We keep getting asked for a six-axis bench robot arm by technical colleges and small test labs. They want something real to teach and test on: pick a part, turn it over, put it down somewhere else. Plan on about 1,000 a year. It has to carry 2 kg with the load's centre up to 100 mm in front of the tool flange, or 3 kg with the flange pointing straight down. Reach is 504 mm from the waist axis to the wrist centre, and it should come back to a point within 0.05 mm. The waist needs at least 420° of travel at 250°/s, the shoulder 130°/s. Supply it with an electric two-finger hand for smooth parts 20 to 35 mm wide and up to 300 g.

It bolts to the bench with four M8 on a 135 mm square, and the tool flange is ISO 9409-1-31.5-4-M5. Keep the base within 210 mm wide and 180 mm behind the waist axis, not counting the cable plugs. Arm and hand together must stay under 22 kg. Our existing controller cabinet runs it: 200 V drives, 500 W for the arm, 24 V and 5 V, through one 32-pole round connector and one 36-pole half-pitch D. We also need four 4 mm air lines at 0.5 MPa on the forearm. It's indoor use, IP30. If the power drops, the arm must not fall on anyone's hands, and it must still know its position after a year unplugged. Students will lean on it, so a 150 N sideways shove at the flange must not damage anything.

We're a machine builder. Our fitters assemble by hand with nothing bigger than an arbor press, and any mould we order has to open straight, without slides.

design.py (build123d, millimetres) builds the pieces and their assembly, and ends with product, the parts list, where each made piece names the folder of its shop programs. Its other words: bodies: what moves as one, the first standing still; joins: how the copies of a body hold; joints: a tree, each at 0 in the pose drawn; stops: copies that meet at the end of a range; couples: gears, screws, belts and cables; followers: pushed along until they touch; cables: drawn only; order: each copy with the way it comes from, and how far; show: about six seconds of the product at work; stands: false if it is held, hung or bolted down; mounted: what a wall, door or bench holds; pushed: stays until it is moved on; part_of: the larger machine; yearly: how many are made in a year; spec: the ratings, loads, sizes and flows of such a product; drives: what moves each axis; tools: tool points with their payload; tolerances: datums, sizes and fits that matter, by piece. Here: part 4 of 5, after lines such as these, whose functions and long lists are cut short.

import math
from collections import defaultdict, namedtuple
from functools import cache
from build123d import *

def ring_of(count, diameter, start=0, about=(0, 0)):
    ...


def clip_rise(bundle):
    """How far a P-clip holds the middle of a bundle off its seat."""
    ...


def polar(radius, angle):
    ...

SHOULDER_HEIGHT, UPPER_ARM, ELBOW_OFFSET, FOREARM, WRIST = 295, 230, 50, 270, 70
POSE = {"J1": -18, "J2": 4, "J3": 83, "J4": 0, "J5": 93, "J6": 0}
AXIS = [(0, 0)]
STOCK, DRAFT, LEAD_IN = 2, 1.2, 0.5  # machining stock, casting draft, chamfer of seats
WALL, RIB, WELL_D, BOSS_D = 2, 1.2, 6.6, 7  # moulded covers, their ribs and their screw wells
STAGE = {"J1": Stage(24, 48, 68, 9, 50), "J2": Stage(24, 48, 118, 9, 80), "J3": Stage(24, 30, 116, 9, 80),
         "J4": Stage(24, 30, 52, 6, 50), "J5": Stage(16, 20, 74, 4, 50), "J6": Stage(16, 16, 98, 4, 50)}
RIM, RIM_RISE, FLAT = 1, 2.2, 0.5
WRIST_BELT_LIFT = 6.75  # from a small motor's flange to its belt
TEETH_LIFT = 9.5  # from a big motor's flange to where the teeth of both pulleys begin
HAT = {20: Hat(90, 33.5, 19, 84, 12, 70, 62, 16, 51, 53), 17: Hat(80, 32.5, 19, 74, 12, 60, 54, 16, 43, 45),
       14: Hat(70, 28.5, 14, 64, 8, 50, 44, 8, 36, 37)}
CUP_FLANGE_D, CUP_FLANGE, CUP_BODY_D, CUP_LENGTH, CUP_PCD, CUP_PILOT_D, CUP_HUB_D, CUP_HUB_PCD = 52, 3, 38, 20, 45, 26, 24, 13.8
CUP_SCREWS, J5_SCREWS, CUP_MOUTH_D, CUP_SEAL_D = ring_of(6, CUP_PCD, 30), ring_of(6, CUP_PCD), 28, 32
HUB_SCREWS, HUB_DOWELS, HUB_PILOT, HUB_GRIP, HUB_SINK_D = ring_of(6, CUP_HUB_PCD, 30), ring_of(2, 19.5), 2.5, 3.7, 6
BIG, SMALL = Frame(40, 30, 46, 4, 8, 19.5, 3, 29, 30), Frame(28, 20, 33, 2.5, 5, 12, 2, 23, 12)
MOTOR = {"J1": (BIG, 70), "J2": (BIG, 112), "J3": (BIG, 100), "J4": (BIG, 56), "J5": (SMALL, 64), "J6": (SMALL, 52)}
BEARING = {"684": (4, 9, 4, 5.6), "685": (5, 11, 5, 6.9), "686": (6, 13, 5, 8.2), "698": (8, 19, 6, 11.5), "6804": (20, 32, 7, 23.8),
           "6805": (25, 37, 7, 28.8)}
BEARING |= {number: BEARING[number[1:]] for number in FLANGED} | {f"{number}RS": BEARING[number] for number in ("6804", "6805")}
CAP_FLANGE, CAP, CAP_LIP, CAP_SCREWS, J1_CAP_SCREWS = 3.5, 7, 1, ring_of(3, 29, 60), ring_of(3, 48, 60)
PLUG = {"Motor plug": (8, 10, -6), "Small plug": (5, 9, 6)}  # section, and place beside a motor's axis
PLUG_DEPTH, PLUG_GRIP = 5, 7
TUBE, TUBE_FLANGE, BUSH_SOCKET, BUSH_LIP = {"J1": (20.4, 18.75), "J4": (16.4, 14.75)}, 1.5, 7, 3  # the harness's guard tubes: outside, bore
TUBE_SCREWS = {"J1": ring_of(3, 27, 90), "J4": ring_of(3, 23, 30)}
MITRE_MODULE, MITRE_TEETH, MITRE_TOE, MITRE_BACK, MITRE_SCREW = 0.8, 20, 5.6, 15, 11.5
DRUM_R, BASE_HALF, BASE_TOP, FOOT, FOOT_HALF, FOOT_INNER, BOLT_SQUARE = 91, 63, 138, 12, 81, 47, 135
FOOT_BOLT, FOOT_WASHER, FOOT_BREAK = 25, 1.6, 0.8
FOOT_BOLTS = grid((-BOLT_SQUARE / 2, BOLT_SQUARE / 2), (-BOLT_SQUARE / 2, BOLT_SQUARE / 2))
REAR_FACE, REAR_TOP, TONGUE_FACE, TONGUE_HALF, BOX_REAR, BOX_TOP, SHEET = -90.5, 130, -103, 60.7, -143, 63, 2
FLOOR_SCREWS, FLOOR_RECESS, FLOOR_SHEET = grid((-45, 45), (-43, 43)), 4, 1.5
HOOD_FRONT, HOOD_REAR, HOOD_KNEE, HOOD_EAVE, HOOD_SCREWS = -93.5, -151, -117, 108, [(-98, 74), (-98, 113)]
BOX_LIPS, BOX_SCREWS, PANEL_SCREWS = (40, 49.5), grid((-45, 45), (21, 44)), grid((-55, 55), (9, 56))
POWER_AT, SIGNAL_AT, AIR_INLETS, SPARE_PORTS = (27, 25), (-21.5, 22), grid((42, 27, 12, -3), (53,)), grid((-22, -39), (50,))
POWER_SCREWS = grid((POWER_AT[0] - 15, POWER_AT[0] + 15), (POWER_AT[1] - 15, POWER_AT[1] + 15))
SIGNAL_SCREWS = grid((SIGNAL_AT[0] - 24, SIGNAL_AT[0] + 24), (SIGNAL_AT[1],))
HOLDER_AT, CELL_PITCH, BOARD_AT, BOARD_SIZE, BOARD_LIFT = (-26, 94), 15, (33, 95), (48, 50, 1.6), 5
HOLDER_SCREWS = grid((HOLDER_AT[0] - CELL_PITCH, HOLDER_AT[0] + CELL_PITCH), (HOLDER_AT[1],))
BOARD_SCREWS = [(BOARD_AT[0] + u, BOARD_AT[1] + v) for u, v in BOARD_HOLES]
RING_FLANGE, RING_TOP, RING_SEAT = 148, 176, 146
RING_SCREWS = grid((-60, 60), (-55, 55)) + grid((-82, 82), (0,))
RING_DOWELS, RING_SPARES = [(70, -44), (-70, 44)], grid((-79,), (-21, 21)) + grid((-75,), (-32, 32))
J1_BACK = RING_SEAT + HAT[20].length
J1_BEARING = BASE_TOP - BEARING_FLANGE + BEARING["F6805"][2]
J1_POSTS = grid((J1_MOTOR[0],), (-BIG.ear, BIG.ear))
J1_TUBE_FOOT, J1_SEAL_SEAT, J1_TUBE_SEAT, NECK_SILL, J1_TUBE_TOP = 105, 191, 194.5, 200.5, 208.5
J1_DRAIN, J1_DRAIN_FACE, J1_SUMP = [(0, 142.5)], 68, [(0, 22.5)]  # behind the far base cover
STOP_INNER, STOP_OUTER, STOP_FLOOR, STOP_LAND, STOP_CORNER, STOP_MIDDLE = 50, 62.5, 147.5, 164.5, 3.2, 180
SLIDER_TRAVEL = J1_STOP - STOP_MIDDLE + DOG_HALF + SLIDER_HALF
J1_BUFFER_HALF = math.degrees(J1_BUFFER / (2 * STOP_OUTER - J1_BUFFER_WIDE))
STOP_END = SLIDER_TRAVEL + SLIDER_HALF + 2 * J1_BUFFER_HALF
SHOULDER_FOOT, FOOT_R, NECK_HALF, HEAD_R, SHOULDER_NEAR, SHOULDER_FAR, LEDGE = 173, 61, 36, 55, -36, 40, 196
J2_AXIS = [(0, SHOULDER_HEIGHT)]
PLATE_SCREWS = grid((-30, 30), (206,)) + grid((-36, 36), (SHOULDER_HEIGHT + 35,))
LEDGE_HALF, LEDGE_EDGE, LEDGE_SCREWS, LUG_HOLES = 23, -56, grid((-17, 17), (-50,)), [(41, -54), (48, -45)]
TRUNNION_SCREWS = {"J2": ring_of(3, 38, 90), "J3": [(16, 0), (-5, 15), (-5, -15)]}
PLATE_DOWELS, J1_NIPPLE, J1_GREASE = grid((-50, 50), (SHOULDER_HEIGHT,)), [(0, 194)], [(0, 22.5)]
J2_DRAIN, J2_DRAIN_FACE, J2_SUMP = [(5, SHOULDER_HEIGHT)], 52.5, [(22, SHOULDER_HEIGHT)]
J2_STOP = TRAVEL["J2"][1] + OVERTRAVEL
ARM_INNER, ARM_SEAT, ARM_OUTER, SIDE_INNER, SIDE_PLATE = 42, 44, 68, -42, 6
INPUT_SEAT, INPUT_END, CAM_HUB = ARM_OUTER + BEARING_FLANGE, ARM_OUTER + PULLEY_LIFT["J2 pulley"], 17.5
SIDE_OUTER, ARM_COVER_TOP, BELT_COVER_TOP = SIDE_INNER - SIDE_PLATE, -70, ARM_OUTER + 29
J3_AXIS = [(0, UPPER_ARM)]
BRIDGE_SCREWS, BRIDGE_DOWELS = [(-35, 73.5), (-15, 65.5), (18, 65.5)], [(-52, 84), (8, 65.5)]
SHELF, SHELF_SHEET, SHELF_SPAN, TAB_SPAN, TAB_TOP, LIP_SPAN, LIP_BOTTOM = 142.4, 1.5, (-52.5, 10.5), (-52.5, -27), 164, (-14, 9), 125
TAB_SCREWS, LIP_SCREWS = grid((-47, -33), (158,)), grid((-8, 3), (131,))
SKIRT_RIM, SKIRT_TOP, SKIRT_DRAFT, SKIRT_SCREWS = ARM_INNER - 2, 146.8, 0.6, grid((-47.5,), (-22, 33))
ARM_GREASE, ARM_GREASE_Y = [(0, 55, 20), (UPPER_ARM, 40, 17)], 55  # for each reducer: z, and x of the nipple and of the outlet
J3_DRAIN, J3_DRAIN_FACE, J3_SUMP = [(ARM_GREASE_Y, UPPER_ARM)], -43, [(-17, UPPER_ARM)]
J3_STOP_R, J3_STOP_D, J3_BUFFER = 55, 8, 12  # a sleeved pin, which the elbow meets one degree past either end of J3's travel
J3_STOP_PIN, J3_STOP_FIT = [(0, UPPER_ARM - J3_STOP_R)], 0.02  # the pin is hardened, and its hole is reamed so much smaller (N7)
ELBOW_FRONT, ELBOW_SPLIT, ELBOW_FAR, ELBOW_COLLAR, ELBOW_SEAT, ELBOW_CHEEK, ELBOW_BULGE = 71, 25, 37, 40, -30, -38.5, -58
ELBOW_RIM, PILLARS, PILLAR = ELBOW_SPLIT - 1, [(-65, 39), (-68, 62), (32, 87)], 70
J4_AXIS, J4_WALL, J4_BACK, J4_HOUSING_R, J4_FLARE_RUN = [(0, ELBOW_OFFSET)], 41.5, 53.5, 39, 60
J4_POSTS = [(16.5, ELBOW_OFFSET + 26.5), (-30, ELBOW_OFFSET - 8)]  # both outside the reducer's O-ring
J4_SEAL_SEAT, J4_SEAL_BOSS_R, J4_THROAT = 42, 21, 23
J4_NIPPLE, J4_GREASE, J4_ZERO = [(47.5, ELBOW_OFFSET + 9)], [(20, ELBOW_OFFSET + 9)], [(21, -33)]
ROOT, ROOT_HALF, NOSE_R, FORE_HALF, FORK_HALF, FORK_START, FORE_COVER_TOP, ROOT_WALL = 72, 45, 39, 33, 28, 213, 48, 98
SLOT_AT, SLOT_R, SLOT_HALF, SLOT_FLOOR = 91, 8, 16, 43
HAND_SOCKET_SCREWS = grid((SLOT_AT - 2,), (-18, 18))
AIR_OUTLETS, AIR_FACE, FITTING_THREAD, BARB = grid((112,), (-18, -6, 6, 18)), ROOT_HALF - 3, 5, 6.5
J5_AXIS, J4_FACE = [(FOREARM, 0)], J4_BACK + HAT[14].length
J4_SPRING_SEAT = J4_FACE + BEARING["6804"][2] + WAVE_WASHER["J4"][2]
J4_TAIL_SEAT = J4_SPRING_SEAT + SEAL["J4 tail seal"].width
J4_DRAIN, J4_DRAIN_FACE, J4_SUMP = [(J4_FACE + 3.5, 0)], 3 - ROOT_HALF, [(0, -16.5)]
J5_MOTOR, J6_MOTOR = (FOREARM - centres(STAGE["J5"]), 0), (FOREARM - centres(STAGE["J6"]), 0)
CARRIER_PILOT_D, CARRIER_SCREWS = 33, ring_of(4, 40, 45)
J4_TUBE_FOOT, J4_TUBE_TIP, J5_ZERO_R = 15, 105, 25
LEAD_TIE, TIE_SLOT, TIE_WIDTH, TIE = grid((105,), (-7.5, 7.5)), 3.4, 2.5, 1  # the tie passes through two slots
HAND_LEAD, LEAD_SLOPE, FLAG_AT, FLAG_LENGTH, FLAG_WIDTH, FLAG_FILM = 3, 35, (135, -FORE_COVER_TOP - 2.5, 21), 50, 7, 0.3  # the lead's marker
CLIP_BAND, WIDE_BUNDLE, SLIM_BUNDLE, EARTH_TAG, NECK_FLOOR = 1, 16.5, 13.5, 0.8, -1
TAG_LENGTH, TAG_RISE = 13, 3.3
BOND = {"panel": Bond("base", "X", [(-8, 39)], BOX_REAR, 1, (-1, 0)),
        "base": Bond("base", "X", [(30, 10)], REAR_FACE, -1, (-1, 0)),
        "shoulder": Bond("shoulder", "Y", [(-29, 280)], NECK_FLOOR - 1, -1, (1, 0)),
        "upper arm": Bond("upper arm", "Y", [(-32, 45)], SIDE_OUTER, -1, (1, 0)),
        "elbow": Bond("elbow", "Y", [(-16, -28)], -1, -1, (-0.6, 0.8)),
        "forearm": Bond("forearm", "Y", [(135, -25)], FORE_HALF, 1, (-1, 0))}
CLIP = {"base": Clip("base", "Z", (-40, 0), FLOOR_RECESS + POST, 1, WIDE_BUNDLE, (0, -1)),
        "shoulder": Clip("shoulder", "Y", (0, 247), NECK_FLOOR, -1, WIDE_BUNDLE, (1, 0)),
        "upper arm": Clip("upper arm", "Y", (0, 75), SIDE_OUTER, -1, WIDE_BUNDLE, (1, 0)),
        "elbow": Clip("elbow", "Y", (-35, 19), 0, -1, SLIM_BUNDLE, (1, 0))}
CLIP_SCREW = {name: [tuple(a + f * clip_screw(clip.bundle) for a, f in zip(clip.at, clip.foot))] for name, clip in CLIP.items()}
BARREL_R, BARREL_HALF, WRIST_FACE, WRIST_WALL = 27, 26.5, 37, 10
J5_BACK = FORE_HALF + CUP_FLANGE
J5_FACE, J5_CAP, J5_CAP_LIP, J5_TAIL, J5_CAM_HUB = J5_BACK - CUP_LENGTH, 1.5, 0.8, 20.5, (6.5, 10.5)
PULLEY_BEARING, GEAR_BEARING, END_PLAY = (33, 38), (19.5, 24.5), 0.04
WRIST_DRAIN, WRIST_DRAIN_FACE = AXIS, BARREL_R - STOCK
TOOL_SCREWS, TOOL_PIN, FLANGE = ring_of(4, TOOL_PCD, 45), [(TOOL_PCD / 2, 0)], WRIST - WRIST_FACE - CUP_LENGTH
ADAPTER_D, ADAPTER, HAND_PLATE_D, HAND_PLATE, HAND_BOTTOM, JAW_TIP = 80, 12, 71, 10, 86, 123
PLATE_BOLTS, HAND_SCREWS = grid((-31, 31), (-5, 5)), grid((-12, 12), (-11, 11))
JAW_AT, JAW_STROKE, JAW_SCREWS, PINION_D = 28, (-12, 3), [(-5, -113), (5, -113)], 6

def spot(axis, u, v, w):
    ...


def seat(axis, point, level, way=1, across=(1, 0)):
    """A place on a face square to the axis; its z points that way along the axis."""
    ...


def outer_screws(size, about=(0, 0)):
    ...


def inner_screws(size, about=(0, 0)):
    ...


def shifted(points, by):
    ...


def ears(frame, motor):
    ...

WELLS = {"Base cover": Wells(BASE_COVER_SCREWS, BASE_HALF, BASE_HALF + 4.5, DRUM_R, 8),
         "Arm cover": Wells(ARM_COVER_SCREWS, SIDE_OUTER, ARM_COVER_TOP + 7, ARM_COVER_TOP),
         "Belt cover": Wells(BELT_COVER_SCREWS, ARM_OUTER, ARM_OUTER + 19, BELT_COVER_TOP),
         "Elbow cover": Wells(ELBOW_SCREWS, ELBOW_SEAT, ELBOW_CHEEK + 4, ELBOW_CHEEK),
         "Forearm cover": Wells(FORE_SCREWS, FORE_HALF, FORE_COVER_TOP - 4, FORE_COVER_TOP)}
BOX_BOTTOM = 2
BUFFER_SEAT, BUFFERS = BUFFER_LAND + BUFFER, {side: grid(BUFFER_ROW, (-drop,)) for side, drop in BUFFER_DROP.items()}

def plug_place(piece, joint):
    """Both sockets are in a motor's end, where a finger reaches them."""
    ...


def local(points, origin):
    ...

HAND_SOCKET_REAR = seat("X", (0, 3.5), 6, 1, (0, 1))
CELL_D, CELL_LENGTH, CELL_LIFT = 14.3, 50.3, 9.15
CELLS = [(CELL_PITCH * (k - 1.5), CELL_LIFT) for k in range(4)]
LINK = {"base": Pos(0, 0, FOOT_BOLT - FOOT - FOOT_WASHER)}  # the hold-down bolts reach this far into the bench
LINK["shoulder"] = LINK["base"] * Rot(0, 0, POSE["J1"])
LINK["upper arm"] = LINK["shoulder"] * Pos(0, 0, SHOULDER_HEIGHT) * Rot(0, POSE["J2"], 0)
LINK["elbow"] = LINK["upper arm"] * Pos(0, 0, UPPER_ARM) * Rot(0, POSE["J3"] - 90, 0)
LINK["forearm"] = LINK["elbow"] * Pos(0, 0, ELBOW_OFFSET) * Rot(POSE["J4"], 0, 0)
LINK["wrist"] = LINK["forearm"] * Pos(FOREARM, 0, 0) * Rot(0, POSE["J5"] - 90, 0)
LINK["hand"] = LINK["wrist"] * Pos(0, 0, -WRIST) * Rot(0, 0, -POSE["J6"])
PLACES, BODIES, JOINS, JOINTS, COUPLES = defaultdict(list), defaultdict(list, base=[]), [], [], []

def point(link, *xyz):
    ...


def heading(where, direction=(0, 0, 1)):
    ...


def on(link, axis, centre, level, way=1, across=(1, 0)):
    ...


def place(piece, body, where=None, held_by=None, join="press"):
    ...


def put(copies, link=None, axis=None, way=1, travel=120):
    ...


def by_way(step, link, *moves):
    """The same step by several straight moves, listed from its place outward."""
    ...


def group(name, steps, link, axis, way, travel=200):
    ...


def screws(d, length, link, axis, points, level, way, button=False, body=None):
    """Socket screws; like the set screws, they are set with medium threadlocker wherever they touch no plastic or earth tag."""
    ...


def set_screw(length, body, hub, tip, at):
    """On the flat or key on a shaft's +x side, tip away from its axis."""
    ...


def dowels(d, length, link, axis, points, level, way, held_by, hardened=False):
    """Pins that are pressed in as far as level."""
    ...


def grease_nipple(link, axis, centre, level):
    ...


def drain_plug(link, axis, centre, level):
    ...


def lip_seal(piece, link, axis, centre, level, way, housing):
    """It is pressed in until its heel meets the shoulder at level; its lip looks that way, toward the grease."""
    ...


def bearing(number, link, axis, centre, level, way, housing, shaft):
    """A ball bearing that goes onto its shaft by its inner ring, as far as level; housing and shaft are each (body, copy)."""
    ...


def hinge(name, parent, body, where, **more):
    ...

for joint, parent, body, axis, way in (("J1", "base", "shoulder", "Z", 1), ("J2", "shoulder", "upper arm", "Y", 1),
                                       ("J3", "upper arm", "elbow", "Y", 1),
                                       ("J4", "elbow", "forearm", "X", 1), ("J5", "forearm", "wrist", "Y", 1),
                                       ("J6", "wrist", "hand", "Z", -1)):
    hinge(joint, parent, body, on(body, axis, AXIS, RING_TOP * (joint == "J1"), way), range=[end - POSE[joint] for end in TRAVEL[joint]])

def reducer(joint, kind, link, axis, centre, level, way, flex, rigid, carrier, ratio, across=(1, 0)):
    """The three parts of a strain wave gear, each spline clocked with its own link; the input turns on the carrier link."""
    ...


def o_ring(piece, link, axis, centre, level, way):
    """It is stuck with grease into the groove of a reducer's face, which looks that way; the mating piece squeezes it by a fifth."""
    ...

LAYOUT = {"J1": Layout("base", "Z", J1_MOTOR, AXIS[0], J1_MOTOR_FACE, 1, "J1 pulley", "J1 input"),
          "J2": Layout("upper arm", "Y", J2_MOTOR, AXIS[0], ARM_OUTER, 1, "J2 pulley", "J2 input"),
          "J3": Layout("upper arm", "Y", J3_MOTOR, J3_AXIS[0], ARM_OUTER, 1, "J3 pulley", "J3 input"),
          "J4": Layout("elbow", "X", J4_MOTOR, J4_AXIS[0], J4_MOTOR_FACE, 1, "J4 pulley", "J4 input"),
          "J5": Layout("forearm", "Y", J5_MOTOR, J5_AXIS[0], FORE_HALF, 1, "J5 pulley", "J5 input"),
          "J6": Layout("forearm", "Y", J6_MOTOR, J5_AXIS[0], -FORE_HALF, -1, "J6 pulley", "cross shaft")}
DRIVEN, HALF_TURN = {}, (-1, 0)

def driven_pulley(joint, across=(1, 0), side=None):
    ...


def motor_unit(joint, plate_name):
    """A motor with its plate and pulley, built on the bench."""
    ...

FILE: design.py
def motor_plugs(joint):
    """They go on once the motor is fixed."""
    at = LAYOUT[joint]
    where = on(at.link, at.axis, [at.motor], at.level, at.way)
    # these plugs, the hand's and the signal plug are held by their own latches, not by a press fit
    return put([place(piece, at.link, where * plug_place(piece, joint), f"{joint} encoder-1") for piece in PLUG], at.link, at.axis, -at.way)


def belt(joint):
    at = LAYOUT[joint]
    lift = TEETH_LIFT + 0.5 if MOTOR[joint][0] is BIG else WRIST_BELT_LIFT
    where = on(at.link, at.axis, [at.motor], at.level + at.way * lift, at.way, local([at.driven], at.motor)[0])
    return {"put": [place(f"{joint} belt", at.link, where)], "in_place": "wound"}


def posts(piece, link, axis, points, level, held_by=None):
    return put([place(piece, link, on(link, axis, [p], level, -1), held_by) for p in points], link, axis, -1)


def sealed_cap(joint, cap, seal, link, axis, centre, level, way, bolts):
    """The seal's lip looks toward the grease, and passes the shaft's flat or keyway on a thin fitting sleeve."""
    copy = place(cap, link, on(link, axis, centre, level, way))
    return [*group(f"{joint} cap", [put(copy), lip_seal(seal, link, axis, centre, level + (CAP - CAP_LIP) * way, -way, copy)], link, axis, way),
            screws(3, 8, link, axis, shifted(bolts, centre[0]), level + CAP_FLANGE * way, way)]


def end_bush(joint, link, axis, level, way):
    return put(place(f"{joint} end bush", link, on(link, axis, AXIS, level, way), f"{joint} hollow shaft-1"), link, axis, way)


def earth_tag(name):
    at = BOND[name]
    return put(place("Earth tag", at.link, on(*at)), at.link, at.axis, at.way)


def earth_bond(name, length):
    """Its screw goes in dry; the tag's teeth lock it."""
    at = BOND[name]
    return [earth_tag(name), screws(4, length, at.link, at.axis, at.at, at.level + EARTH_TAG * at.way, at.way)]


def clinch_nuts(sheet, link, axis, points, level, way):
    return put([place("Clinch nut", link, on(link, axis, [p], level, way), sheet) for p in points], link, axis, way, 15)


def harness_clip(name):
    at = CLIP[name]
    piece = f"{'Wide' if at.bundle == WIDE_BUNDLE else 'Slim'} harness clip"
    return put(place(piece, at.link, on(at.link, at.axis, [at.at], at.level, at.way, at.foot)), at.link, at.axis, at.way)


def screwed_clip(name):
    at = CLIP[name]
    return [harness_clip(name), screws(4, 8, at.link, at.axis, CLIP_SCREW[name], at.level + 2 * CLIP_BAND * at.way, at.way)]


def arm_reducer(joint, size, link, centre, ratio):
    """The splines of the J2 or J3 reducer go into the link that holds the flexspline; the cam comes with the upper arm."""
    back, axis = ARM_SEAT - HAT[size].length, [LAYOUT[joint].driven]
    _, *splines = reducer(joint, joint, "upper arm", "Y", axis, back, 1, link, "upper arm", "upper arm", ratio)
    return [*group(f"{joint} reducer", [put(splines), o_ring(f"Size {size} O-ring", link, "Y", centre, back, -1)], link, "Y", 1),
            screws(3, 25, link, "Y", outer_screws(size, centre[0]), back + HAT[size].ring, 1),
            o_ring(f"Size {size} face O-ring", "upper arm", "Y", axis, ARM_SEAT, 1)]


def arm_input(joint, size, link, centre, housing):
    """With the bare arm on the press and a sleeve under the locating bearing's inner ring, the shaft is pressed in by its tail,
    so that no force passes through any balls. It is turned slowly later, as its cam enters the flexspline."""
    back, axis = ARM_SEAT - HAT[size].length, [LAYOUT[joint].driven]
    body, cam = f"{joint} input", f"{joint} wave generator-1"
    inner = body, f"{joint} input shaft-1"
    return [bearing("F698", "upper arm", "Y", axis, INPUT_SEAT - BEARING["F698"][2], 1, ("upper arm", "Upper arm-1"), inner),
            *group(f"{joint} shaft", [put(cam),
                                      put(place(f"{joint} input shaft", body, on("upper arm", "Y", axis, 0), cam), link, "Y"),
                                      put(place("Cam spacer", body, on(link, "Y", centre, back)), link, "Y", -1),
                                      bearing("686", link, "Y", centre, back, -1, (link, housing), inner)], "upper arm", "Y", -1),
            *sealed_cap(joint, "Arm seal cap", "Input seal", "upper arm", "Y", axis, ARM_OUTER, 1, CAP_SCREWS)]


def cover(piece, link, length, where=None, way=None):
    side = way or math.copysign(1, WELLS[piece].top)
    return [put(place(piece, link, where), link, "Y", side, 200),
            screws(3, length, link, "Y", WELLS[piece].points, side * abs(WELLS[piece].floor), side)]


# ---------------------------------------------------------------- assembly, from the base out
def waist_steps():
    hinge("stop slider", "base", "stop slider", on("base", "Z", AXIS, (STOP_FLOOR + STOP_LAND) / 2), range=[-SLIDER_TRAVEL, SLIDER_TRAVEL])
    cam, *splines = reducer("J1", "J1", "base", "Z", AXIS, J1_BACK, -1, "shoulder", "base", "base", -STAGE["J1"].gear, HALF_TURN)
    inner = "J1 input", cam
    in_groove = [on("base", "Z", AXIS, STOP_FLOOR, 1, polar(1, STOP_MIDDLE + side * (STOP_END - J1_BUFFER_HALF))) for side in (-1, 0, 1)]
    return [
        put(place("Shoulder", "shoulder")),
        drain_plug("shoulder", "X", J2_DRAIN, J2_DRAIN_FACE),
        grease_nipple("shoulder", "Y", J1_NIPPLE, SHOULDER_FAR - STOCK),
        put(place("J1 hollow shaft", "shoulder"), "base", "Z", -1),
        screws(2.5, 6, "shoulder", "Z", TUBE_SCREWS["J1"], J1_TUBE_SEAT - TUBE_FLANGE, -1, True),
        by_way(end_bush("J1", "shoulder", "Z", J1_TUBE_TOP, 1), "shoulder", (0, 0, 12), (0, -100, 0)),
        lip_seal("J1 tail seal", "shoulder", "Z", AXIS, J1_SEAL_SEAT, -1, "Shoulder-1"),
        *group("J1 reducer", [put(splines), o_ring("Size 20 O-ring", "shoulder", "Z", AXIS, J1_BACK, 1)], "base", "Z", -1),
        screws(3, 25, "shoulder", "Z", outer_screws(20), J1_BACK - HAT[20].ring, -1),
        o_ring("Size 20 face O-ring", "base", "Z", AXIS, RING_SEAT, -1),
        *group("top ring", [put(place("Top ring", "base")),
                            drain_plug("base", "Y", J1_DRAIN, J1_DRAIN_FACE),
                            posts("J1 post", "base", "Z", J1_POSTS, BASE_TOP, "Top ring-1"),
                            bearing("F6805", "base", "Z", AXIS, J1_BEARING, -1, ("base", "Top ring-1"), inner),
                            # the cam's shaft is pressed in by its tail, with a sleeve under that bearing's inner ring
                            *group("J1 shaft", [put(cam), bearing("6805", "base", "Z", AXIS, J1_BACK, 1, ("shoulder", "Shoulder-1"), inner)],
                                   "base", "Z", 1),
                            *sealed_cap("J1", "J1 seal cap", "J1 seal", "base", "Z", AXIS, BASE_TOP, -1, J1_CAP_SCREWS),
                            put([place("J1 buffer", "base", where, "Top ring-1", "glue") for where in in_groove[::2]], "base", "Z"),
                            put(place("Stop slider", "stop slider", in_groove[1]), "base", "Z")], "base", "Z", -1),
        screws(3, 16, "base", "Z", inner_screws(20), BASE_TOP, -1),
        *driven_pulley("J1", HALF_TURN, -1),
        end_bush("J1", "shoulder", "Z", J1_TUBE_FOOT, -1),
        *group("J1 drive", motor_unit("J1", "J1 motor plate"), "base", "Z", -1),
        belt("J1"),
        screws(4, 45, "base", "Z", J1_POSTS, LAYOUT["J1"].level, -1),
        motor_plugs("J1")]


def upper_arm_steps():
    steps = [put(place("Upper arm", "upper arm")),
             dowels(J3_STOP_D, 30, "upper arm", "Y", J3_STOP_PIN, ARM_INNER - J3_BUFFER + 30, -1, "Upper arm-1", hardened=True),
             put(place("J3 buffer", "upper arm", on("upper arm", "Y", J3_STOP_PIN, ARM_INNER, -1), f"Dowel {J3_STOP_D}x30-1"), "upper arm", "Y", -1),
             *[grease_nipple("upper arm", "X", [(ARM_GREASE_Y, z)], x) for z, x, _ in ARM_GREASE],
             drain_plug("upper arm", "X", J3_DRAIN, J3_DRAIN_FACE)]
    for side, points in BUFFERS.items():
        seats = [LINK["upper arm"] * Rot(0, -side * J2_STOP, 0) * seat("X", p, side * BUFFER_SEAT, -side) for p in points]
        steps.append({"put": [place("J2 buffer", "upper arm", where) for where in seats], "from": heading(seats[0]), "travel": 160})
    return steps + arm_input("J2", 20, "shoulder", J2_AXIS, "Shoulder-1") + arm_input("J3", 17, "elbow", AXIS, "Elbow-1")


def arm_drive_steps(joint):
    return [put(place("Key", f"{joint} input", on("upper arm", "Y", [LAYOUT[joint].driven], INPUT_END)), "upper arm", "X"),
            *driven_pulley(joint),
            *group(f"{joint} drive", motor_unit(joint, "Arm motor plate"), "upper arm", "Y", 1),
            belt(joint),
            screws(4, 10, "upper arm", "Y", ears(BIG, LAYOUT[joint].motor), ARM_OUTER + BIG.plate, 1),
            motor_plugs(joint)]

def elbow_steps():
    wheel, wheel_screw = driven_pulley("J4", HALF_TURN)
    inner = "J4 input", "J4 wave generator-1"
    return [
        put(place("Elbow", "elbow")),
        *arm_reducer("J3", 17, "elbow", AXIS, -STAGE["J3"].gear),
        grease_nipple("elbow", "Y", J4_NIPPLE, ELBOW_FAR - 1),
        *earth_bond("elbow", 8),
        *screwed_clip("elbow"),
        lip_seal("J4 seal", "elbow", "X", J4_AXIS, J4_SEAL_SEAT, 1, "Elbow-1"),
        # a mandrel in the hollow shaft carries the pulley and opens the seal's lip as the reducer goes in
        by_way(wheel, "elbow", (-3, 0, 0), (0, -100, 0)),
        *group("J4 reducer", [put(reducer("J4", "J4", "elbow", "X", J4_AXIS, J4_BACK, 1, "elbow", "forearm", "elbow", STAGE["J4"].gear + 1, HALF_TURN)),
                              bearing("6805", "elbow", "X", J4_AXIS, J4_BACK, -1, ("elbow", "Elbow-1"), inner),
                              bearing("6804", "forearm", "X", AXIS, J4_FACE, 1, ("forearm", "Forearm-1"), inner),
                              o_ring("Size 14 O-ring", "elbow", "X", J4_AXIS, J4_BACK, -1)], "elbow", "X", 1),
        screws(3, 20, "elbow", "X", outer_screws(14, J4_AXIS[0]), J4_BACK + HAT[14].ring, 1),
        wheel_screw,
        posts("J4 post", "elbow", "X", J4_POSTS, J4_WALL, "Elbow-1"),
        *group("J4 drive", motor_unit("J4", "J4 motor plate"), "elbow", "Y", -1),
        belt("J4"),
        screws(4, 35, "elbow", "X", J4_POSTS, LAYOUT["J4"].level, -1),
        motor_plugs("J4"),
        put(place("J3 trunnion", "elbow", on("elbow", "Y", AXIS, ELBOW_SEAT, -1)), "elbow", "Y", -1),
        screws(3, 8, "elbow", "Y", TRUNNION_SCREWS["J3"], ELBOW_SEAT - 3, -1)]


def forearm_steps():
    return [put(place("Forearm", "forearm")),
            put(place("J4 hollow shaft", "forearm", on("forearm", "X", AXIS, 0)), "forearm", "X", 1, 300),
            screws(2.5, 5, "forearm", "X", TUBE_SCREWS["J4"], ROOT_WALL + TUBE_FLANGE, 1, True),
            lip_seal("J4 tail seal", "forearm", "X", AXIS, J4_TAIL_SEAT, -1, "Forearm-1"),
            put(place("J4 wave washer", "forearm", on("forearm", "X", AXIS, J4_SPRING_SEAT, -1)), "forearm", "X", -1),
            drain_plug("forearm", "Z", J4_DRAIN, J4_DRAIN_FACE),
            put([place("Air fitting", "forearm", on("forearm", "Z", [p], AIR_FACE)) for p in AIR_OUTLETS], "forearm", "Z")]


def j4_guard_steps():
    """The harness turns freely in the guard tube, and is tied to the saddle at its front end."""
    return [by_way(end_bush("J4", "forearm", "X", J4_TUBE_FOOT, -1), "forearm", (-16, 0, 0), (0, 0, 80)),
            put(place("Harness sleeve", "forearm", on("forearm", "X", AXIS, J4_TUBE_TIP + 0.5, -1), "Harness tie-1", "tie"), "forearm", "X", 1, 250),
            {"put": [place("Harness tie", "forearm", on("forearm", "X", AXIS, J4_TUBE_TIP - 2), "J4 hollow shaft-1", "tie")], "in_place": "tied"}]


def j5_reducer_steps():
    """The input shaft runs in a bearing on each side of the cam; a wave washer presses both toward the cap."""
    cam, *splines = reducer("J5", "J5", "forearm", "Y", J5_AXIS, J5_BACK, -1, "wrist", "forearm", "forearm", -STAGE["J5"].gear)
    where, inner = on("forearm", "Y", J5_AXIS, 0), ("J5 input", "J5 input shaft-1")
    return [put(splines),
            dowels(2.5, 8, "wrist", "Y", HUB_DOWELS, J5_FACE + 4, -1, splines[0]),
            put(place("J5 wave washer", "wrist", on("wrist", "Y", AXIS, J5_TAIL, -1)), "wrist", "Y"),
            o_ring("J5 O-ring", "forearm", "Y", J5_AXIS, J5_BACK, 1),
            # cam and bearings are pressed on with the shaft's other end on the anvil
            *group("J5 shaft", [put(place("J5 input shaft", "J5 input", where, cam)),
                                bearing("685", "forearm", "Y", J5_AXIS, PULLEY_BEARING[0], 1, ("forearm", "J5 bearing cap-1"), inner),
                                put(place("J5 bearing cap", "forearm", where), "forearm", "Y"),
                                lip_seal("Wrist seal", "forearm", "Y", J5_AXIS, PULLEY_BEARING[0], -1, "J5 bearing cap-1"),
                                put(cam, "forearm", "Y", -1),
                                bearing("684", "wrist", "Y", AXIS, J5_TAIL + 4, -1, ("wrist", splines[0]), inner)], "forearm", "Y", 1)]


def mitre_gear(body, where):
    return [{"put": [place("Mitre gear", body, where)], "from": heading(where, (0, 0, -1)), "travel": 30},
            set_screw(3, body, where, 2.5 - FLAT, MITRE_SCREW)]


def wrist_steps():
    half_tooth = ring_of(1, 2, 180 / MITRE_TEETH)[0]
    shaft = on("wrist", "Z", AXIS, 0, -1, half_tooth)
    seats = ("wrist", "Wrist housing-1"), ("J6 input", "J6 input shaft-1")
    return [
        *group("J6 shaft", [put(place("J6 input shaft", "J6 input", shaft)),
                            bearing("698", "wrist", "Z", AXIS, -24, 1, *seats), bearing("698", "wrist", "Z", AXIS, -30, -1, *seats),
                            *mitre_gear("J6 input", shaft)], "wrist", "Z", -1),
        # the reducer's own input bearing locates its cam, whose D bore slides over the greased shaft by hand
        put(reducer("J6", "Wrist", "wrist", "Z", AXIS, -WRIST_FACE, -1, "hand", "wrist", "wrist", -STAGE["J6"].gear, half_tooth), "wrist",
            "Z", -1),
        put(place("Wrist cap", "wrist", on("wrist", "Z", AXIS, -WRIST_FACE - CUP_FLANGE, -1)), "wrist", "Z", -1),
        screws(2.5, 20, "wrist", "Z", CUP_SCREWS, -WRIST_FACE - CUP_FLANGE - 11.5, -1),
        dowels(2.5, 8, "hand", "Z", HUB_DOWELS, FLANGE + 4, -1, "Wrist flexspline-1"),
        *group("tool flange", [put(place("Tool flange", "hand", on("hand", "Z", AXIS, FLANGE, -1))),
                               put(place("Dowel", "hand", on("hand", "Z", TOOL_PIN, -6), "Tool flange-1"), "hand", "Z", -1)], "hand", "Z", -1),
        screws(3, 10, "hand", "Z", HUB_SCREWS, FLANGE - HUB_GRIP, -1)]


def carrier_steps():
    where = on("wrist", "Y", AXIS, 0, -1)
    seats = ("forearm", "Cross shaft carrier-1"), ("cross shaft", "Cross shaft-1")
    # The mitres roll on each other as the wrist bends, which the J6 motor makes up by turning with J5, degree for degree.
    # The shaft runs in the forearm's carrier, but its angle is counted from the wrist, without that turn
    hinge("cross shaft", "wrist", "cross shaft", where)
    COUPLES.append({"follows": "cross shaft", "drive": "J6 input", "ratio": -1, "between": ["Mitre gear-2", "Mitre gear-1"]})
    return [put(place("Cross shaft carrier", "forearm", on("forearm", "Y", J5_AXIS, 0, -1))),
            bearing("6804RS", "wrist", "Y", AXIS, -BARREL_HALF, 1, ("wrist", "Wrist housing-1"), seats[0]),
            # each 685 is pressed by its inner ring, with the shaft's gear end on the anvil, so that no force passes through any balls
            *group("cross shaft", [put(place("Cross shaft", "cross shaft", where)),
                                   bearing("685", "forearm", "Y", J5_AXIS, -GEAR_BEARING[0], -1, *seats),
                                   put(place("Cross shaft spacer", "cross shaft", where), "forearm", "Y", -1)], "forearm", "Y", 1),
            bearing("685", "forearm", "Y", J5_AXIS, -PULLEY_BEARING[0], -1, *seats),
            lip_seal("Wrist seal", "forearm", "Y", J5_AXIS, -GEAR_BEARING[0], 1, "Cross shaft carrier-1"),
            *mitre_gear("cross shaft", where)]


def wrist_drive_steps(joint, clock):
    """One side of the forearm: a belt stage, and a hand socket."""
    side = LAYOUT[joint].way
    where = on("forearm", "Y", [(SLOT_AT, 0)], side * FORE_HALF, side)
    socket = place("Hand socket", "forearm", where)
    return [*driven_pulley(joint, polar(1, clock)),
            *group(f"{joint} drive", motor_unit(joint, "Wrist motor plate"), "forearm", "Y", side),
            belt(joint),
            screws(3, 8, "forearm", "Y", ears(SMALL, LAYOUT[joint].motor), side * (FORE_HALF + SMALL.plate), side),
            motor_plugs(joint),
            put(socket, "forearm", "Y", side),
            screws(3, 8, "forearm", "Y", HAND_SOCKET_SCREWS, side * (FORE_HALF + 2), side),
            by_way(put(place("Small plug", "forearm", where * HAND_SOCKET_REAR, socket)), "forearm", (8, 0, 0), (0, 60 * side, 0))]


def hood_steps():
    seats = [on("elbow", "Y", [p], ELBOW_SPLIT - PILLAR) for p in PILLARS]
    return [put(place("Elbow hood", "elbow")),
            put([place("Insert", "elbow", where, "Elbow hood-1") for where in seats], "elbow", "Y"),
            put([place("Pillar", "elbow", where) for where in seats], "elbow", "Y")]


def shoulder_plate_steps():
    """The trunnion's seat and two dowel holes are bored after bending, from the foot, so that it is true to J2."""
    return [put(place("Shoulder plate", "shoulder")),
            put(place("J2 trunnion", "shoulder", on("shoulder", "Y", J2_AXIS, SHOULDER_NEAR, -1)), "shoulder", "Y"),
            screws(3, 6, "shoulder", "Y", shifted(TRUNNION_SCREWS["J2"], J2_AXIS[0]), SHOULDER_NEAR - SHEET, -1, True)]


def trunnion_steps(joint, number, link, centre):
    """The bearing is pressed onto its trunnion; the side plate then slides over its outer ring, which floats."""
    liner = place(f"{joint} liner", link, on("upper arm", "Y", centre, SIDE_OUTER, -1), f"{joint} trunnion-1")
    return [bearing(number, "upper arm", "Y", centre, SIDE_OUTER + BEARING[number][2], -1, ("upper arm", "Side plate-1"), (link, f"{joint} trunnion-1")),
            put(liner, link, "Y", -1)]


def side_plate_steps():
    return [put(place("Side plate", "upper arm")),
            *screwed_clip("upper arm"), *earth_bond("upper arm", 6),
            put(place("Arm bracket", "upper arm"), "upper arm", "Y"),
            clinch_nuts("Arm bracket-1", "upper arm", "Z", SKIRT_SCREWS, SHELF, -1),
            screws(3, 6, "upper arm", "Y", LIP_SCREWS, SIDE_INNER + SHELF_SHEET, 1, True)]


PANEL_FACE = BOX_REAR - SHEET


def on_panel(piece, centre, *join):
    return place(piece, "base", on("base", "X", [centre], PANEL_FACE, -1, (-1, 0)), *join)


def floor_steps():
    stud = CLIP_SCREW["base"]
    return [put(place("Bottom plate", "base")),
            screws(4, 35, "base", "Z", stud, FLOOR_RECESS - FLOOR_SHEET, -1, True),
            put(place("Post", "base", on("base", "Z", stud, FLOOR_RECESS)), "base", "Z"),
            harness_clip("base"),
            put(place("Lock nut", "base", on("base", "Z", stud, CLIP["base"].level + 2 * CLIP_BAND)), "base", "Z")]


def box_side_steps(where, nuts):
    side = place("Box side", "base", where)
    return [put(side), clinch_nuts(side, "base", "X", nuts, BOX_REAR + SHEET, 1)]


def box_steps():
    holder = on("base", "X", [HOLDER_AT], TONGUE_FACE, -1)
    cells = [place("Backup cell", "base", holder * seat("Y", p, -CELL_LENGTH / 2), "Cell holder-1", "clamp") for p in CELLS]
    blanks = [on_panel("Blanking plug", p, "Connector panel-1", "snap") for p in SPARE_PORTS]
    rear = "base", "X", -1
    return [
        put(place("Cell holder", "base", holder), *rear),
        screws(3, 8, "base", "X", HOLDER_SCREWS, TONGUE_FACE - 2, -1, True),
        put(cells, *rear),
        put([place("Board spacer", "base", on("base", "X", [p], TONGUE_FACE, -1)) for p in BOARD_SCREWS], *rear),
        put(place("Battery board", "base", on("base", "X", [BOARD_AT], TONGUE_FACE - BOARD_LIFT, -1, (-1, 0))), *rear),
        screws(3, 12, "base", "X", BOARD_SCREWS, TONGUE_FACE - BOARD_LIFT - BOARD_SIZE[2], -1),
        *earth_bond("base", 8),
        *group("far box side", box_side_steps(LINK["base"], PANEL_SCREWS[2:]), *rear),
        *group("near box side", box_side_steps(LINK["base"] * Pos(0, 0, BOX_BOTTOM + BOX_TOP) * Rot(180, 0, 0), PANEL_SCREWS[:2]), *rear),
        screws(3, 8, "base", "X", BOX_SCREWS, REAR_FACE - SHEET, -1),
        *group("panel", [put(place("Connector panel", "base")),
                         clinch_nuts("Connector panel-1", "base", "X", POWER_SCREWS + SIGNAL_SCREWS, BOX_REAR, 1),
                         put([on_panel("Power socket", POWER_AT), on_panel("Signal socket", SIGNAL_AT)], *rear),
                         screws(3, 8, "base", "X", POWER_SCREWS + SIGNAL_SCREWS, PANEL_FACE - 3, -1, True),
                         put([on_panel("Air union", p) for p in AIR_INLETS], *rear),
                         put([place("Fitting nut", "base", on("base", "X", [p], BOX_REAR)) for p in AIR_INLETS], "base", "X"),
                         screws(4, 10, "base", "X", BOND["panel"].at, PANEL_FACE, -1, True), earth_tag("panel"),
                         put(place("Lock nut", "base", on("base", "X", BOND["panel"].at, BOX_REAR + EARTH_TAG)), "base", "X"),
                         put(blanks, *rear)], *rear),
        screws(3, 6, "base", "X", PANEL_SCREWS, PANEL_FACE, -1, True),
        put(place("Battery hood", "base"), *rear),
        *[screws(3, 8, "base", "Y", HOOD_SCREWS, side * (TONGUE_HALF + WALL + 0.1), side) for side in (-1, 1)],
        *group("floor", floor_steps(), "base", "Z", -1),
        screws(3, 8, "base", "Z", FLOOR_SCREWS, FLOOR_RECESS - FLOOR_SHEET, -1, True)]


def hand_steps():
    sides = {"far jaw": 1, "near jaw": -1}
    where = {body: LINK["hand"] * Rot(0, 0, 90 - 90 * side) * Pos(0, JAW_AT, 0) for body, side in sides.items()}
    pinion = on("hand", "Z", AXIS, -HAND_BOTTOM)
    hinge("pinion", "hand", "pinion", pinion)
    steps = [put([place("Hand body", "hand"), place("Hand pinion", "pinion", pinion),
                  *[place(body.capitalize(), body, where[body]) for body in sides]])]
    for body, side in sides.items():
        JOINTS.append({"name": body, "type": "slide", "on": "hand", "moves": body, "at": point("hand", 0, side * JAW_AT, -HAND_BOTTOM),
                       "axis": heading(where[body], (0, 1, 0)), "range": list(JAW_STROKE)})
        steps += [put(place("Finger", body, where[body]), "hand", "Z", -1),
                  screws(3, 10, "hand", "Y", JAW_SCREWS, side * (JAW_AT + 2.5), side, body=body)]
    feed = math.radians(PINION_D / 2)
    COUPLES.extend([{"follows": "pinion", "drive": "far jaw", "ratio": 1 / feed, "between": ["Hand pinion-1", "Far jaw-1"], "unit": True},
                    {"follows": "near jaw", "drive": "pinion", "ratio": feed, "between": ["Near jaw-1", "Hand pinion-1"], "unit": True}])
    return steps + [put(place("Hand plate", "hand", on("hand", "Z", AXIS, -ADAPTER, -1)), "hand", "Z"),
                    screws(4, 12, "hand", "Z", HAND_SCREWS, -ADAPTER - 4.5, 1)]


ORDER = [
    put(place("Base", "base")),
    put([place("Dowel", "base", on("base", "Z", [p], BASE_TOP - 6), "Base-1") for p in RING_DOWELS], "base", "Z"),
    *group("waist", waist_steps(), "base", "Z", 1),
    screws(5, 16, "base", "Z", RING_SCREWS, RING_FLANGE - 4, 1),
    *arm_reducer("J2", 20, "shoulder", J2_AXIS, STAGE["J2"].gear),
    *group("upper arm", upper_arm_steps(), "upper arm", "Y", 1),
    screws(3, 30, "upper arm", "Y", inner_screws(20), ARM_OUTER, 1),
    *screwed_clip("shoulder"),
    *earth_bond("shoulder", 8),
    dowels(4, 10, "shoulder", "Y", PLATE_DOWELS, SHOULDER_NEAR + 7, -1, "Shoulder-1"),
    *group("shoulder plate", shoulder_plate_steps(), "shoulder", "Y", -1),
    screws(3, 8, "shoulder", "Y", PLATE_SCREWS, SHOULDER_NEAR - SHEET, -1, True),
    screws(4, 10, "shoulder", "Z", LEDGE_SCREWS, LEDGE + SHEET, 1, True),
    *group("elbow", elbow_steps(), "upper arm", "Y", -1),
    screws(3, 30, "upper arm", "Y", inner_screws(17, J3_AXIS[0]), ARM_OUTER, 1),
    *arm_drive_steps("J2"), *arm_drive_steps("J3"),
    o_ring("Size 14 face O-ring", "forearm", "X", AXIS, J4_FACE, 1),
    *group("forearm", forearm_steps(), "forearm", "X", 1),
    screws(3, 25, "forearm", "X", inner_screws(14), ROOT_WALL, 1),
    *j4_guard_steps(),
    put(place("Access plug", "forearm", on("forearm", "X", AXIS, FORK_START), "Forearm-1", "snap"), "forearm", "X"),
    *group("wrist", [put(place("Wrist housing", "wrist")), grease_nipple("wrist", "Z", AXIS, BARREL_R - STOCK),
                     drain_plug("wrist", "X", WRIST_DRAIN, WRIST_DRAIN_FACE)], "forearm", "X", 1),
    *group("J5 reducer", j5_reducer_steps(), "forearm", "Y", 1),
    screws(2.5, 10, "forearm", "Y", shifted(J5_SCREWS, J5_AXIS[0]), J5_BACK + J5_CAP, 1),
    screws(3, 10, "wrist", "Y", HUB_SCREWS, J5_FACE - HUB_GRIP, -1),
    *wrist_steps(),
    *group("carrier", carrier_steps(), "forearm", "Y", -1),
    screws(2.5, 8, "forearm", "Y", shifted(CARRIER_SCREWS, J5_AXIS[0]), -FORE_HALF - 3, -1),
    *earth_bond("forearm", 6),
    *wrist_drive_steps("J5", 0), *wrist_drive_steps("J6", 90 - POSE["J5"]),
    *cover("Elbow cover", "elbow", 10),
    *trunnion_steps("J2", "6805RS", "shoulder", AXIS), *trunnion_steps("J3", "6804RS", "elbow", J3_AXIS),
    dowels(4, 10, "upper arm", "Y", BRIDGE_DOWELS, SIDE_INNER + 6, -1, "Upper arm-1"),
    *group("side plate", side_plate_steps(), "upper arm", "Y", -1),
    screws(4, 16, "upper arm", "Y", BRIDGE_SCREWS, SIDE_OUTER, -1),
    screws(4, 10, "upper arm", "Y", TAB_SCREWS, ARM_INNER - SHELF_SHEET, -1, True),
    *box_steps(),
    *cover("Arm cover", "upper arm", 20),
    *[by_way(screws(3, 6, "upper arm", "Z", [(x, y)], SKIRT_TOP - (SKIRT_RIM - y) * math.tan(math.radians(SKIRT_DRAFT)), 1, True),
             "upper arm", (0, 0, 20), (-100, 0, 0)) for x, y in SKIRT_SCREWS],
    {"group": "elbow hood", "steps": hood_steps()},
    by_way(put("@elbow hood"), "elbow", (0, -200, 2)),  # along its floor's draft, just over the cover's edge
    screws(4, 16, "elbow", "Y", PILLARS, ELBOW_FAR - 4.5, 1),
    *cover("Belt cover", "upper arm", 25),
    *[step for side in (1, -1) for step in (
        *cover("Forearm cover", "forearm", 16, LINK["forearm"] * Rot(90 - 90 * side, 0, 0), side),
        *cover("Base cover", "base", 10, LINK["base"] * Rot(0, 0, 90 - 90 * side), side))],
    *[by_way(put(place(piece, "base", on("base", "Z", [p], level))), "base", (0, 0, 35), (2 * p[0], 2 * p[1], 0))
      for p in FOOT_BOLTS for piece, level in (("Foot washer", FOOT), ("Foot bolt", FOOT + FOOT_WASHER))],
    put(place("Hand adapter", "hand", on("hand", "Z", AXIS, 0, -1)), "hand", "Z", -1),
    screws(5, 12, "hand", "Z", TOOL_SCREWS, -5.5, -1),
    *group("hand", hand_steps(), "hand", "Z", -1),
    screws(4, 12, "hand", "Z", PLATE_BOLTS, -7.5, 1),
    put(place("Hand plug", "forearm", on("forearm", "Y", [(SLOT_AT, 0)], -FORE_HALF - 12, -1), "Hand socket-2"), "forearm", "Y", -1),
    {"put": [place("Lead tie", "forearm", on("forearm", "X", AXIS, LEAD_TIE[0][0], 1, (-1, 0)), "Forearm cover-2", "tie")], "in_place": "tied"},
    {"put": [place("Lead tag", "forearm", LINK["forearm"] * Pos(*FLAG_AT) * Rot(0, -90 - LEAD_SLOPE, 0))], "in_place": "wound"},
    put([on_panel("Power plug", POWER_AT), on_panel("Signal plug", SIGNAL_AT, "Signal socket-1")], "base", "X", -1)]


# ---------------------------------------------------------------- harness
# Rails, all but the cells' 3.6 V from the controller's cabinet, whose two-channel stop circuit cuts the drives and drops the brakes:
#   200 V three-phase, from one servo amplifier for each axis, by the power socket, that motor's own lead and its motor plug
#       (three cores and the frame's earth, under 0.2 mm of ETFE; 0.3 mm2, at the wrist 0.15 mm2). The amplifiers' limits give
#       the joints' peak torques and no more: J1 0.8 A (2 A peak), J2 1.2 A (1.7 A), J3 0.8 A (1.5 A), J4 0.6 A (1.5 A),
#       J5 0.4 A (0.8 A), J6 0.4 A (1 A)
#   24 V, 0.8 A, from the brake outputs, by the power socket and a pair, insulated alike, in the leads of J2, J3 and J5
#   5 V, 0.6 A, by the signal socket, the battery board and the screened encoder bus, which runs from small plug to small plug
#   3.6 V, 0.3 mA, from the four cells, by a diode each, the board's fuse and the encoder bus; it keeps the turn counts
#   24 V, 1 A, from the hand output, by the signal socket, the hand cable, the forearm's sockets and the coiled lead
#   protective earth, 0.75 mm2, by two pins of the power socket: one to the tags of base and panel,
#       the other to those of shoulder, upper arm, elbow and forearm in turn (0.03 ohm to the last)
# The loom is made and tested on the bench. Its plugs pass the bores one at a time, before the air tubes are drawn in.
# The lines are rated for a twist of 360 degrees a metre, and lie loose and greased between the clips. Free length and twist:
#   J1, two laps in the base: 750 mm, 320 a metre; J2, a lap under the arm cover: 350 mm, 345; J3, up the arm: 225 mm, 355;
#   J4, loops under, behind and beside its motor: 555 mm, 360
# A new J1 belt is slipped over the connector panel; for a new J4 belt the forearm's lines are unplugged and drawn back.
PX, NX, PY, NY, PZ, NZ = (1, 0, 0), (-1, 0, 0), (0, 1, 0), (0, -1, 0), (0, 0, 1), (0, 0, -1)


def clipped(name, shift, way):
    """The point of the bundle's middle that lies shift beyond a clip."""
    at = CLIP[name]
    return at.link, tuple(spot(at.axis, *at.at, at.level + at.way * clip_rise(at.bundle)) + Vector(way) * shift), way


def bends(link, radius, *path):
    """Start, middle and end of the bundle's bend at each inner corner of a path."""
    points, path = [], [Vector(p) for p in path]
    for before, corner, after in zip(path, path[1:], path[2:]):
        come, go = (corner - before).normalized(), (after - corner).normalized()
        half = math.radians(come.get_angle(go)) / 2
        run, rise = radius * math.tan(half), radius / math.cos(half) - radius
        points += [(link, corner - come * run, come), (link, corner + (go - come).normalized() * rise, (come + go).normalized()),
                   (link, corner + go * run, go)]
    return points


J1_COIL = bends("base", 21, clipped("base", 0, PX)[1], (8, 0, 39), (8, -44, 40), (-64, -44, 54), (-64, 44, 59), (8, 44, 59),
                (8, -44, 61), (-64, -44, 73), (-64, 44, 78), (0, 44, 78), (0, 0, 78), (0, 0, J1_TUBE_FOOT))
J2_COIL = [("upper arm", spot("Y", *polar(radius, angle), -59), spot("Y", *polar(1, angle + off_radial), 0))
           for radius, angle, off_radial in ((18, 150, 0), (36, 169, 50), *[(44, 200 + 40 * k, 90) for k in range(6)])]
J4_COIL = bends("elbow", 16.5, clipped("elbow", 0, PZ)[1], clipped("elbow", 21, PZ)[1], (4, -13, 38), (4, -47.5, 37), (-56, -48, 36),
                (-56, -48, 83), (-56, 17, 83), (-56, 17, 38), (4, 17, 52), (4, 10, 86), (-46, 1, 85), (-46, 0, ELBOW_OFFSET),
                (J4_TUBE_FOOT, 0, ELBOW_OFFSET))
TRUNK = [clipped("base", -30, PX), clipped("base", -7, PX), *J1_COIL,
         ("shoulder", (0, 0, J1_TUBE_TOP + 2), PZ), clipped("shoulder", -6, PZ), clipped("shoulder", 6, PZ),
         ("shoulder", (0, -9.5, SHOULDER_HEIGHT - 20), PZ), ("shoulder", (0, -30, SHOULDER_HEIGHT), NY),
         ("upper arm", (1, -41.5, -1), NY), *J2_COIL, clipped("upper arm", -6, PZ), clipped("upper arm", 6, PZ),
         ("upper arm", (-1, -57, 150), PZ), ("upper arm", (0, -61, UPPER_ARM - 17), PZ), ("upper arm", (0, -44.5, UPPER_ARM), PY),
         ("elbow", (0, -29, 0), PY), ("elbow", (-18, -11, 0), NX), clipped("elbow", -2, PZ), *J4_COIL,
         ("elbow", (J4_TUBE_FOOT - 2, 0, ELBOW_OFFSET), PX), ("forearm", (J4_TUBE_TIP, 0, 0), PX)]
# where along the trunk lines join and leave it
AT_BASE, AT_ELBOW = 1, len(TRUNK) - len(J4_COIL) - 3
ON_AXIS, PAST_SHOULDER, THROUGH_J2 = (len(J1_COIL) + k for k in (2, 5, 8))
UP_ARM = THROUGH_J2 + len(J2_COIL)
PAST_ARM, PAST_ELBOW = UP_ARM + 2, AT_ELBOW + 2


def carried(across, points, onto=None):
    """A direction across the bundle, as it lies at each of these points; an even lay may bring it round onto another."""
    found, runs = [Vector(across)], [0]
    for (_, start, before), (_, end, way) in zip(points, points[1:]):
        normal = Vector(before).cross(Vector(way))
        found.append(found[-1].rotate(Axis((0, 0, 0), normal), Vector(before).get_angle(Vector(way))) if normal.length > 1e-6 else found[-1])
        runs.append(runs[-1] + math.dist(start, end))
    lay = found[-1].get_signed_angle(Vector(onto), Vector(points[-1][2])) / runs[-1] if onto else 0
    return [side.rotate(Axis((0, 0, 0), way), lay * run) for side, run, (_, _, way) in zip(found, runs, points)]


ACROSS = [Vector(PY)]
for end, onto in ((AT_BASE + 1, None), (ON_AXIS, PY), (THROUGH_J2 + 1, None), (UP_ARM + 1, PY), (AT_ELBOW + 1, None), (-2, PZ), (None, None)):
    ACROSS += carried(ACROSS[-1], TRUNK[len(ACROSS) - 1:end], onto)[1:]


def along_trunk(slot, start=0, end=len(TRUNK)):
    """The points of the lead that lies at slot in the bundle's cross-section; the leads of J2 and J3 push the others aside."""
    points = []
    for k, ((link, at, way), across) in enumerate(zip(TRUNK, ACROSS)):
        aside = (WIDE_BUNDLE - SLIM_BUNDLE) / 2 * (k < PAST_ARM)
        points.append((link, Vector(at) + across * (slot[0] - aside) + Vector(way).cross(across) * slot[1], way))
    return points[start:end]


def cable(d, finish, *points):
    return {"d": d, "finish": finish, "through": [[link, point(link, *at), heading(LINK[link], Vector(way).normalized())] for link, at,
                                                  way in points]}

def into_plug(joint, piece="Motor plug", aside=0):
    """Where a lead enters a motor's plug: from behind, or at the wrist from below."""
    at, (frame, length), (_, high, offset) = LAYOUT[joint], MOTOR[joint], PLUG[piece]
    u, v = at.motor[0] + offset, at.motor[1]
    if frame is BIG:
        return at.link, spot(at.axis, u, v + 2 * aside, at.level - at.way * (length + PLUG_GRIP)), spot(at.axis, 0, 0, at.way)
    return at.link, spot(at.axis, u + aside, v - high / 2, at.level - at.way * (length + 4.3)), PZ


def into_tag(name):
    at = BOND[name]
    mouth = seat(at.axis, at.at[0], at.level, at.way, at.barrel) * Pos(TAG_LENGTH, 0, TAG_RISE)
    return at.link, mouth.position, heading(mouth, NX)


def out_of(entry):
    link, at, way = entry
    return link, at, -Vector(way)


def bus_in(joint):
    return into_plug(joint, "Small plug", -1)


def bus_out(joint):
    return out_of(into_plug(joint, "Small plug", 1))


def into_hand_socket(side, z):
    return "forearm", (SLOT_AT + 6 + PLUG_GRIP, side * (FORE_HALF + 3.5), z), NX


def under_j6_plate(z):
    """The J5 motor's lines leave by the root window and run along the forearm's side."""
    return [("forearm", (114, -24, z + 10), (0.1, -1, -0.3)), ("forearm", (125, -35.3, z + 4), (1, 0, -0.3)), ("forearm", (J6_MOTOR[0], -35.3, z), PX),
            ("forearm", (J6_MOTOR[0] + 12, -35.3, z), PX)]


def onto_barb(outlet):
    """An air tube swings forward and up, and is pushed over its fitting's barbs as far as the thread."""
    side, inner = math.copysign(1, outlet[1]), outlet in AIR_OUTLETS[1:3]
    swing = [(116, 4, 10, 3, 1, 6), (114.5, 5.5, 22.5, -6, 1, 8)] if inner else [(117, 6, 3, 5, 3, 7), (116, 16, 20, -6, 3, 7)]
    return [*[("forearm", (x, side * y, z), (dx, side * dy, dz)) for x, y, z, dx, dy, dz in swing],
            *[("forearm", (*outlet, AIR_FACE - FITTING_THREAD - short), PZ) for short in (BARB, 0)]]


def coiled_lead(radius=6.5, turns=30, start=118, end=-48):
    """The hand's coiled lead, which lies over the forearm's nose and hangs down in front of it."""
    def at(t):
        bend, twist = math.radians(start + (end - start) * t), math.tau * turns * t
        reach = NOSE_R + radius + 3 + 8 * (1 - t) ** 6 + 38 * t ** 6 + radius * math.cos(twist)
        return Vector(FOREARM + reach * math.cos(bend), 24 * math.sin(math.pi * t ** 1.3) + radius * math.sin(twist),
                      reach * math.sin(bend))
    return [("forearm", tuple(at(k / 4 / turns)), tuple(at(k / 4 / turns + 1e-4) - at(k / 4 / turns))) for k in range(4 * turns + 1)]


LEAD = {"J1": 3.2, "J2": 4, "J3": 4, "J4": 3.2, "J5": 3.3, "J6": 2.7, "bus": 2.6, "hand": 2.8, "earth": 2, "air": 4}
SLOT = {"J5": AXIS[0], "earth": polar(2.7, 180), "J2": polar(7.6, 20), "J3": polar(7.6, -20),
        **dict(zip(("J6", "J4", "bus", "hand"), ring_of(4, 10)))}
AIR_SLOTS = ring_of(4, 8.5, 45)
POWER_PIN = {joint: ("base", (PANEL_FACE + 12, *p), PX) for joint, p in zip(POSE, ring_of(6, 14, 180, POWER_AT))}
SIGNAL_PIN = [("base", (PANEL_FACE + 8, SIGNAL_AT[0] + dy, SIGNAL_AT[1]), PX) for dy in (-8, 8)]
BOARD_PLUGS = {"controller": (8, -18), "encoders": (-7, -18), **{f"cell {k + 1}": (7.5 * (k - 1.5), 18) for k in range(len(CELLS))}}
BOARD_PLUG = {name: (TONGUE_FACE - BOARD_LIFT - BOARD_SIZE[2], BOARD_AT[0] - u, BOARD_AT[1] + v) for name, (u, v) in BOARD_PLUGS.items()}
POWER, SIGNAL, AIR, EARTH = "#d9731a plastic", "#2f7d45 plastic", "#3b78c4 plastic", "#9db82a plastic"
CABLES = [
    cable(LEAD["J1"], POWER, POWER_PIN["J1"], ("base", (-70, 18, 26), PX), ("base", (28, 2, 16), PX), into_plug("J1")),
    cable(LEAD["J2"], POWER, POWER_PIN["J2"], *along_trunk(SLOT["J2"], end=PAST_ARM), ("upper arm", (-33, -64, 108), (-1, 0, 0.6)),
          into_plug("J2")),
    cable(LEAD["J3"], POWER, POWER_PIN["J3"], *along_trunk(SLOT["J3"], end=PAST_ARM), into_plug("J3")),
    cable(LEAD["J4"], POWER, POWER_PIN["J4"], *along_trunk(SLOT["J4"], end=PAST_ELBOW), ("elbow", (-40, -21, 39), (-7, -3, 5)),
          ("elbow", (-60, -32, 57), (0, -3, 7)), into_plug("J4")),
    cable(LEAD["J5"], POWER, POWER_PIN["J5"], *along_trunk(SLOT["J5"]), ("forearm", (117, -3, -10), (1, -2, -4)), *under_j6_plate(-30.5),
          into_plug("J5")),
    cable(LEAD["J6"], POWER, POWER_PIN["J6"], *along_trunk(SLOT["J6"]), ("forearm", (123, 11, -17), (5, 9, -4)), into_plug("J6")),
    *[cable(LEAD["bus"], SIGNAL, *points) for points in (
        [SIGNAL_PIN[1], ("base", (-124, -5, 38), (0, 1, 1)), ("base", (-122, 21, 63), PZ), ("base", BOARD_PLUG["controller"], PX)],
        [("base", BOARD_PLUG["encoders"], NX), ("base", (-120, 38, 65), NZ), ("base", (-114, 24, 42), (1, -1, -1)),
         ("base", (-70, 10, 24), PX), ("base", (40, -5, 16), PX), bus_in("J1")],
        [bus_out("J1"), ("base", (40, 7, 17), NX), ("base", (-47, -3, 17), NX), ("base", (-57, -4, 27), PZ),
         *along_trunk(SLOT["bus"], AT_BASE, PAST_ARM), ("upper arm", (-24, -63, 106), (-1, 0, 1)), bus_in("J2")],
        [bus_out("J2"), ("upper arm", (-20, -65, 115), (1, 0, -0.4)), ("upper arm", (10, -52, 96), PY), bus_in("J3")],
        [bus_out("J3"), ("upper arm", (23, -60, 93), (8, -5, -8)), ("upper arm", (29, -62, 85), (1, -1, -2)),
         ("upper arm", (8, -66, 60), (-6, -1, 2)), *along_trunk(SLOT["bus"], UP_ARM, PAST_ELBOW),
         ("elbow", (-27, -8, 29), (7, -1, 6)), ("elbow", (-14, -28, 33), (-3, -9, 1)), ("elbow", (-56, -30, 60), (2, 7, 9)), bus_in("J4")],
        [bus_out("J4"), ("elbow", (-58, -21, 61), (0, 1, -3)), ("elbow", (-52, -18, 51), (9, -1, -6)), ("elbow", (-40, -19, 44), (9, -4, -9)),
         ("elbow", (-19, -25, 8), (4, 8, -3)), ("elbow", (-22, -12, 7), (-9, 7, 2)), *along_trunk(SLOT["bus"], AT_ELBOW),
         ("forearm", (128, 10, -18), (8, 9, -1)), bus_in("J6")],
        [bus_out("J6"), ("forearm", (146, 12, -26), (-1, -1, 0)), *under_j6_plate(-34), bus_in("J5")])],
    *[cable(LEAD["earth"], EARTH, *points) for points in (
        [("base", (PANEL_FACE + 12, *POWER_AT), PX), ("base", (-116, 15, 14), NY), ("base", (-104, 5, 10), PX), into_tag("base")],
        [out_of(into_tag("base")), ("base", (-118, -28, 34), (-1, -0.5, 0.4)), ("base", (-131, -31, 39), NX), into_tag("panel")],
        [("base", (PANEL_FACE + 12, POWER_AT[0], POWER_AT[1] + 11), PX), *along_trunk(SLOT["earth"], end=PAST_SHOULDER), into_tag("shoulder")],
        [out_of(into_tag("shoulder")), *along_trunk(SLOT["earth"], PAST_SHOULDER + 1, UP_ARM), into_tag("upper arm")],
        [out_of(into_tag("upper arm")), *along_trunk(SLOT["earth"], UP_ARM, AT_ELBOW), ("elbow", (-27, -7, -10), NZ), into_tag("elbow")],
        [out_of(into_tag("elbow")), *along_trunk(SLOT["earth"], AT_ELBOW), ("forearm", (112, 25, -21), (0, 1, -0.5)), into_tag("forearm")])],
    *[cable(1.2, colour, ("base", (TONGUE_FACE - 13, HOLDER_AT[0] + 30.5, 98 + 3 * k + 0.7 * pole), NX),
            ("base", (TONGUE_FACE - 27 + k, 24 - 3 * k, 104 + 3 * k + 0.7 * pole), PY),
            ("base", Vector(BOARD_PLUG[f"cell {k + 1}"]) + (0, pole, 0), PX))
      for k in range(len(CELLS)) for pole, colour in ((1, "red plastic"), (-1, "black plastic"))],
    cable(LEAD["hand"], "black rubber", SIGNAL_PIN[0], *along_trunk(SLOT["hand"]), ("forearm", (123, -8, 7), (5, -7, -1)), into_hand_socket(-1, 2)),
    cable(LEAD["hand"], "black rubber", out_of(into_hand_socket(-1, -2)), ("forearm", (119, -21, -4), PY), ("forearm", (119, 21, -4), PY),
          into_hand_socket(1, 0)),
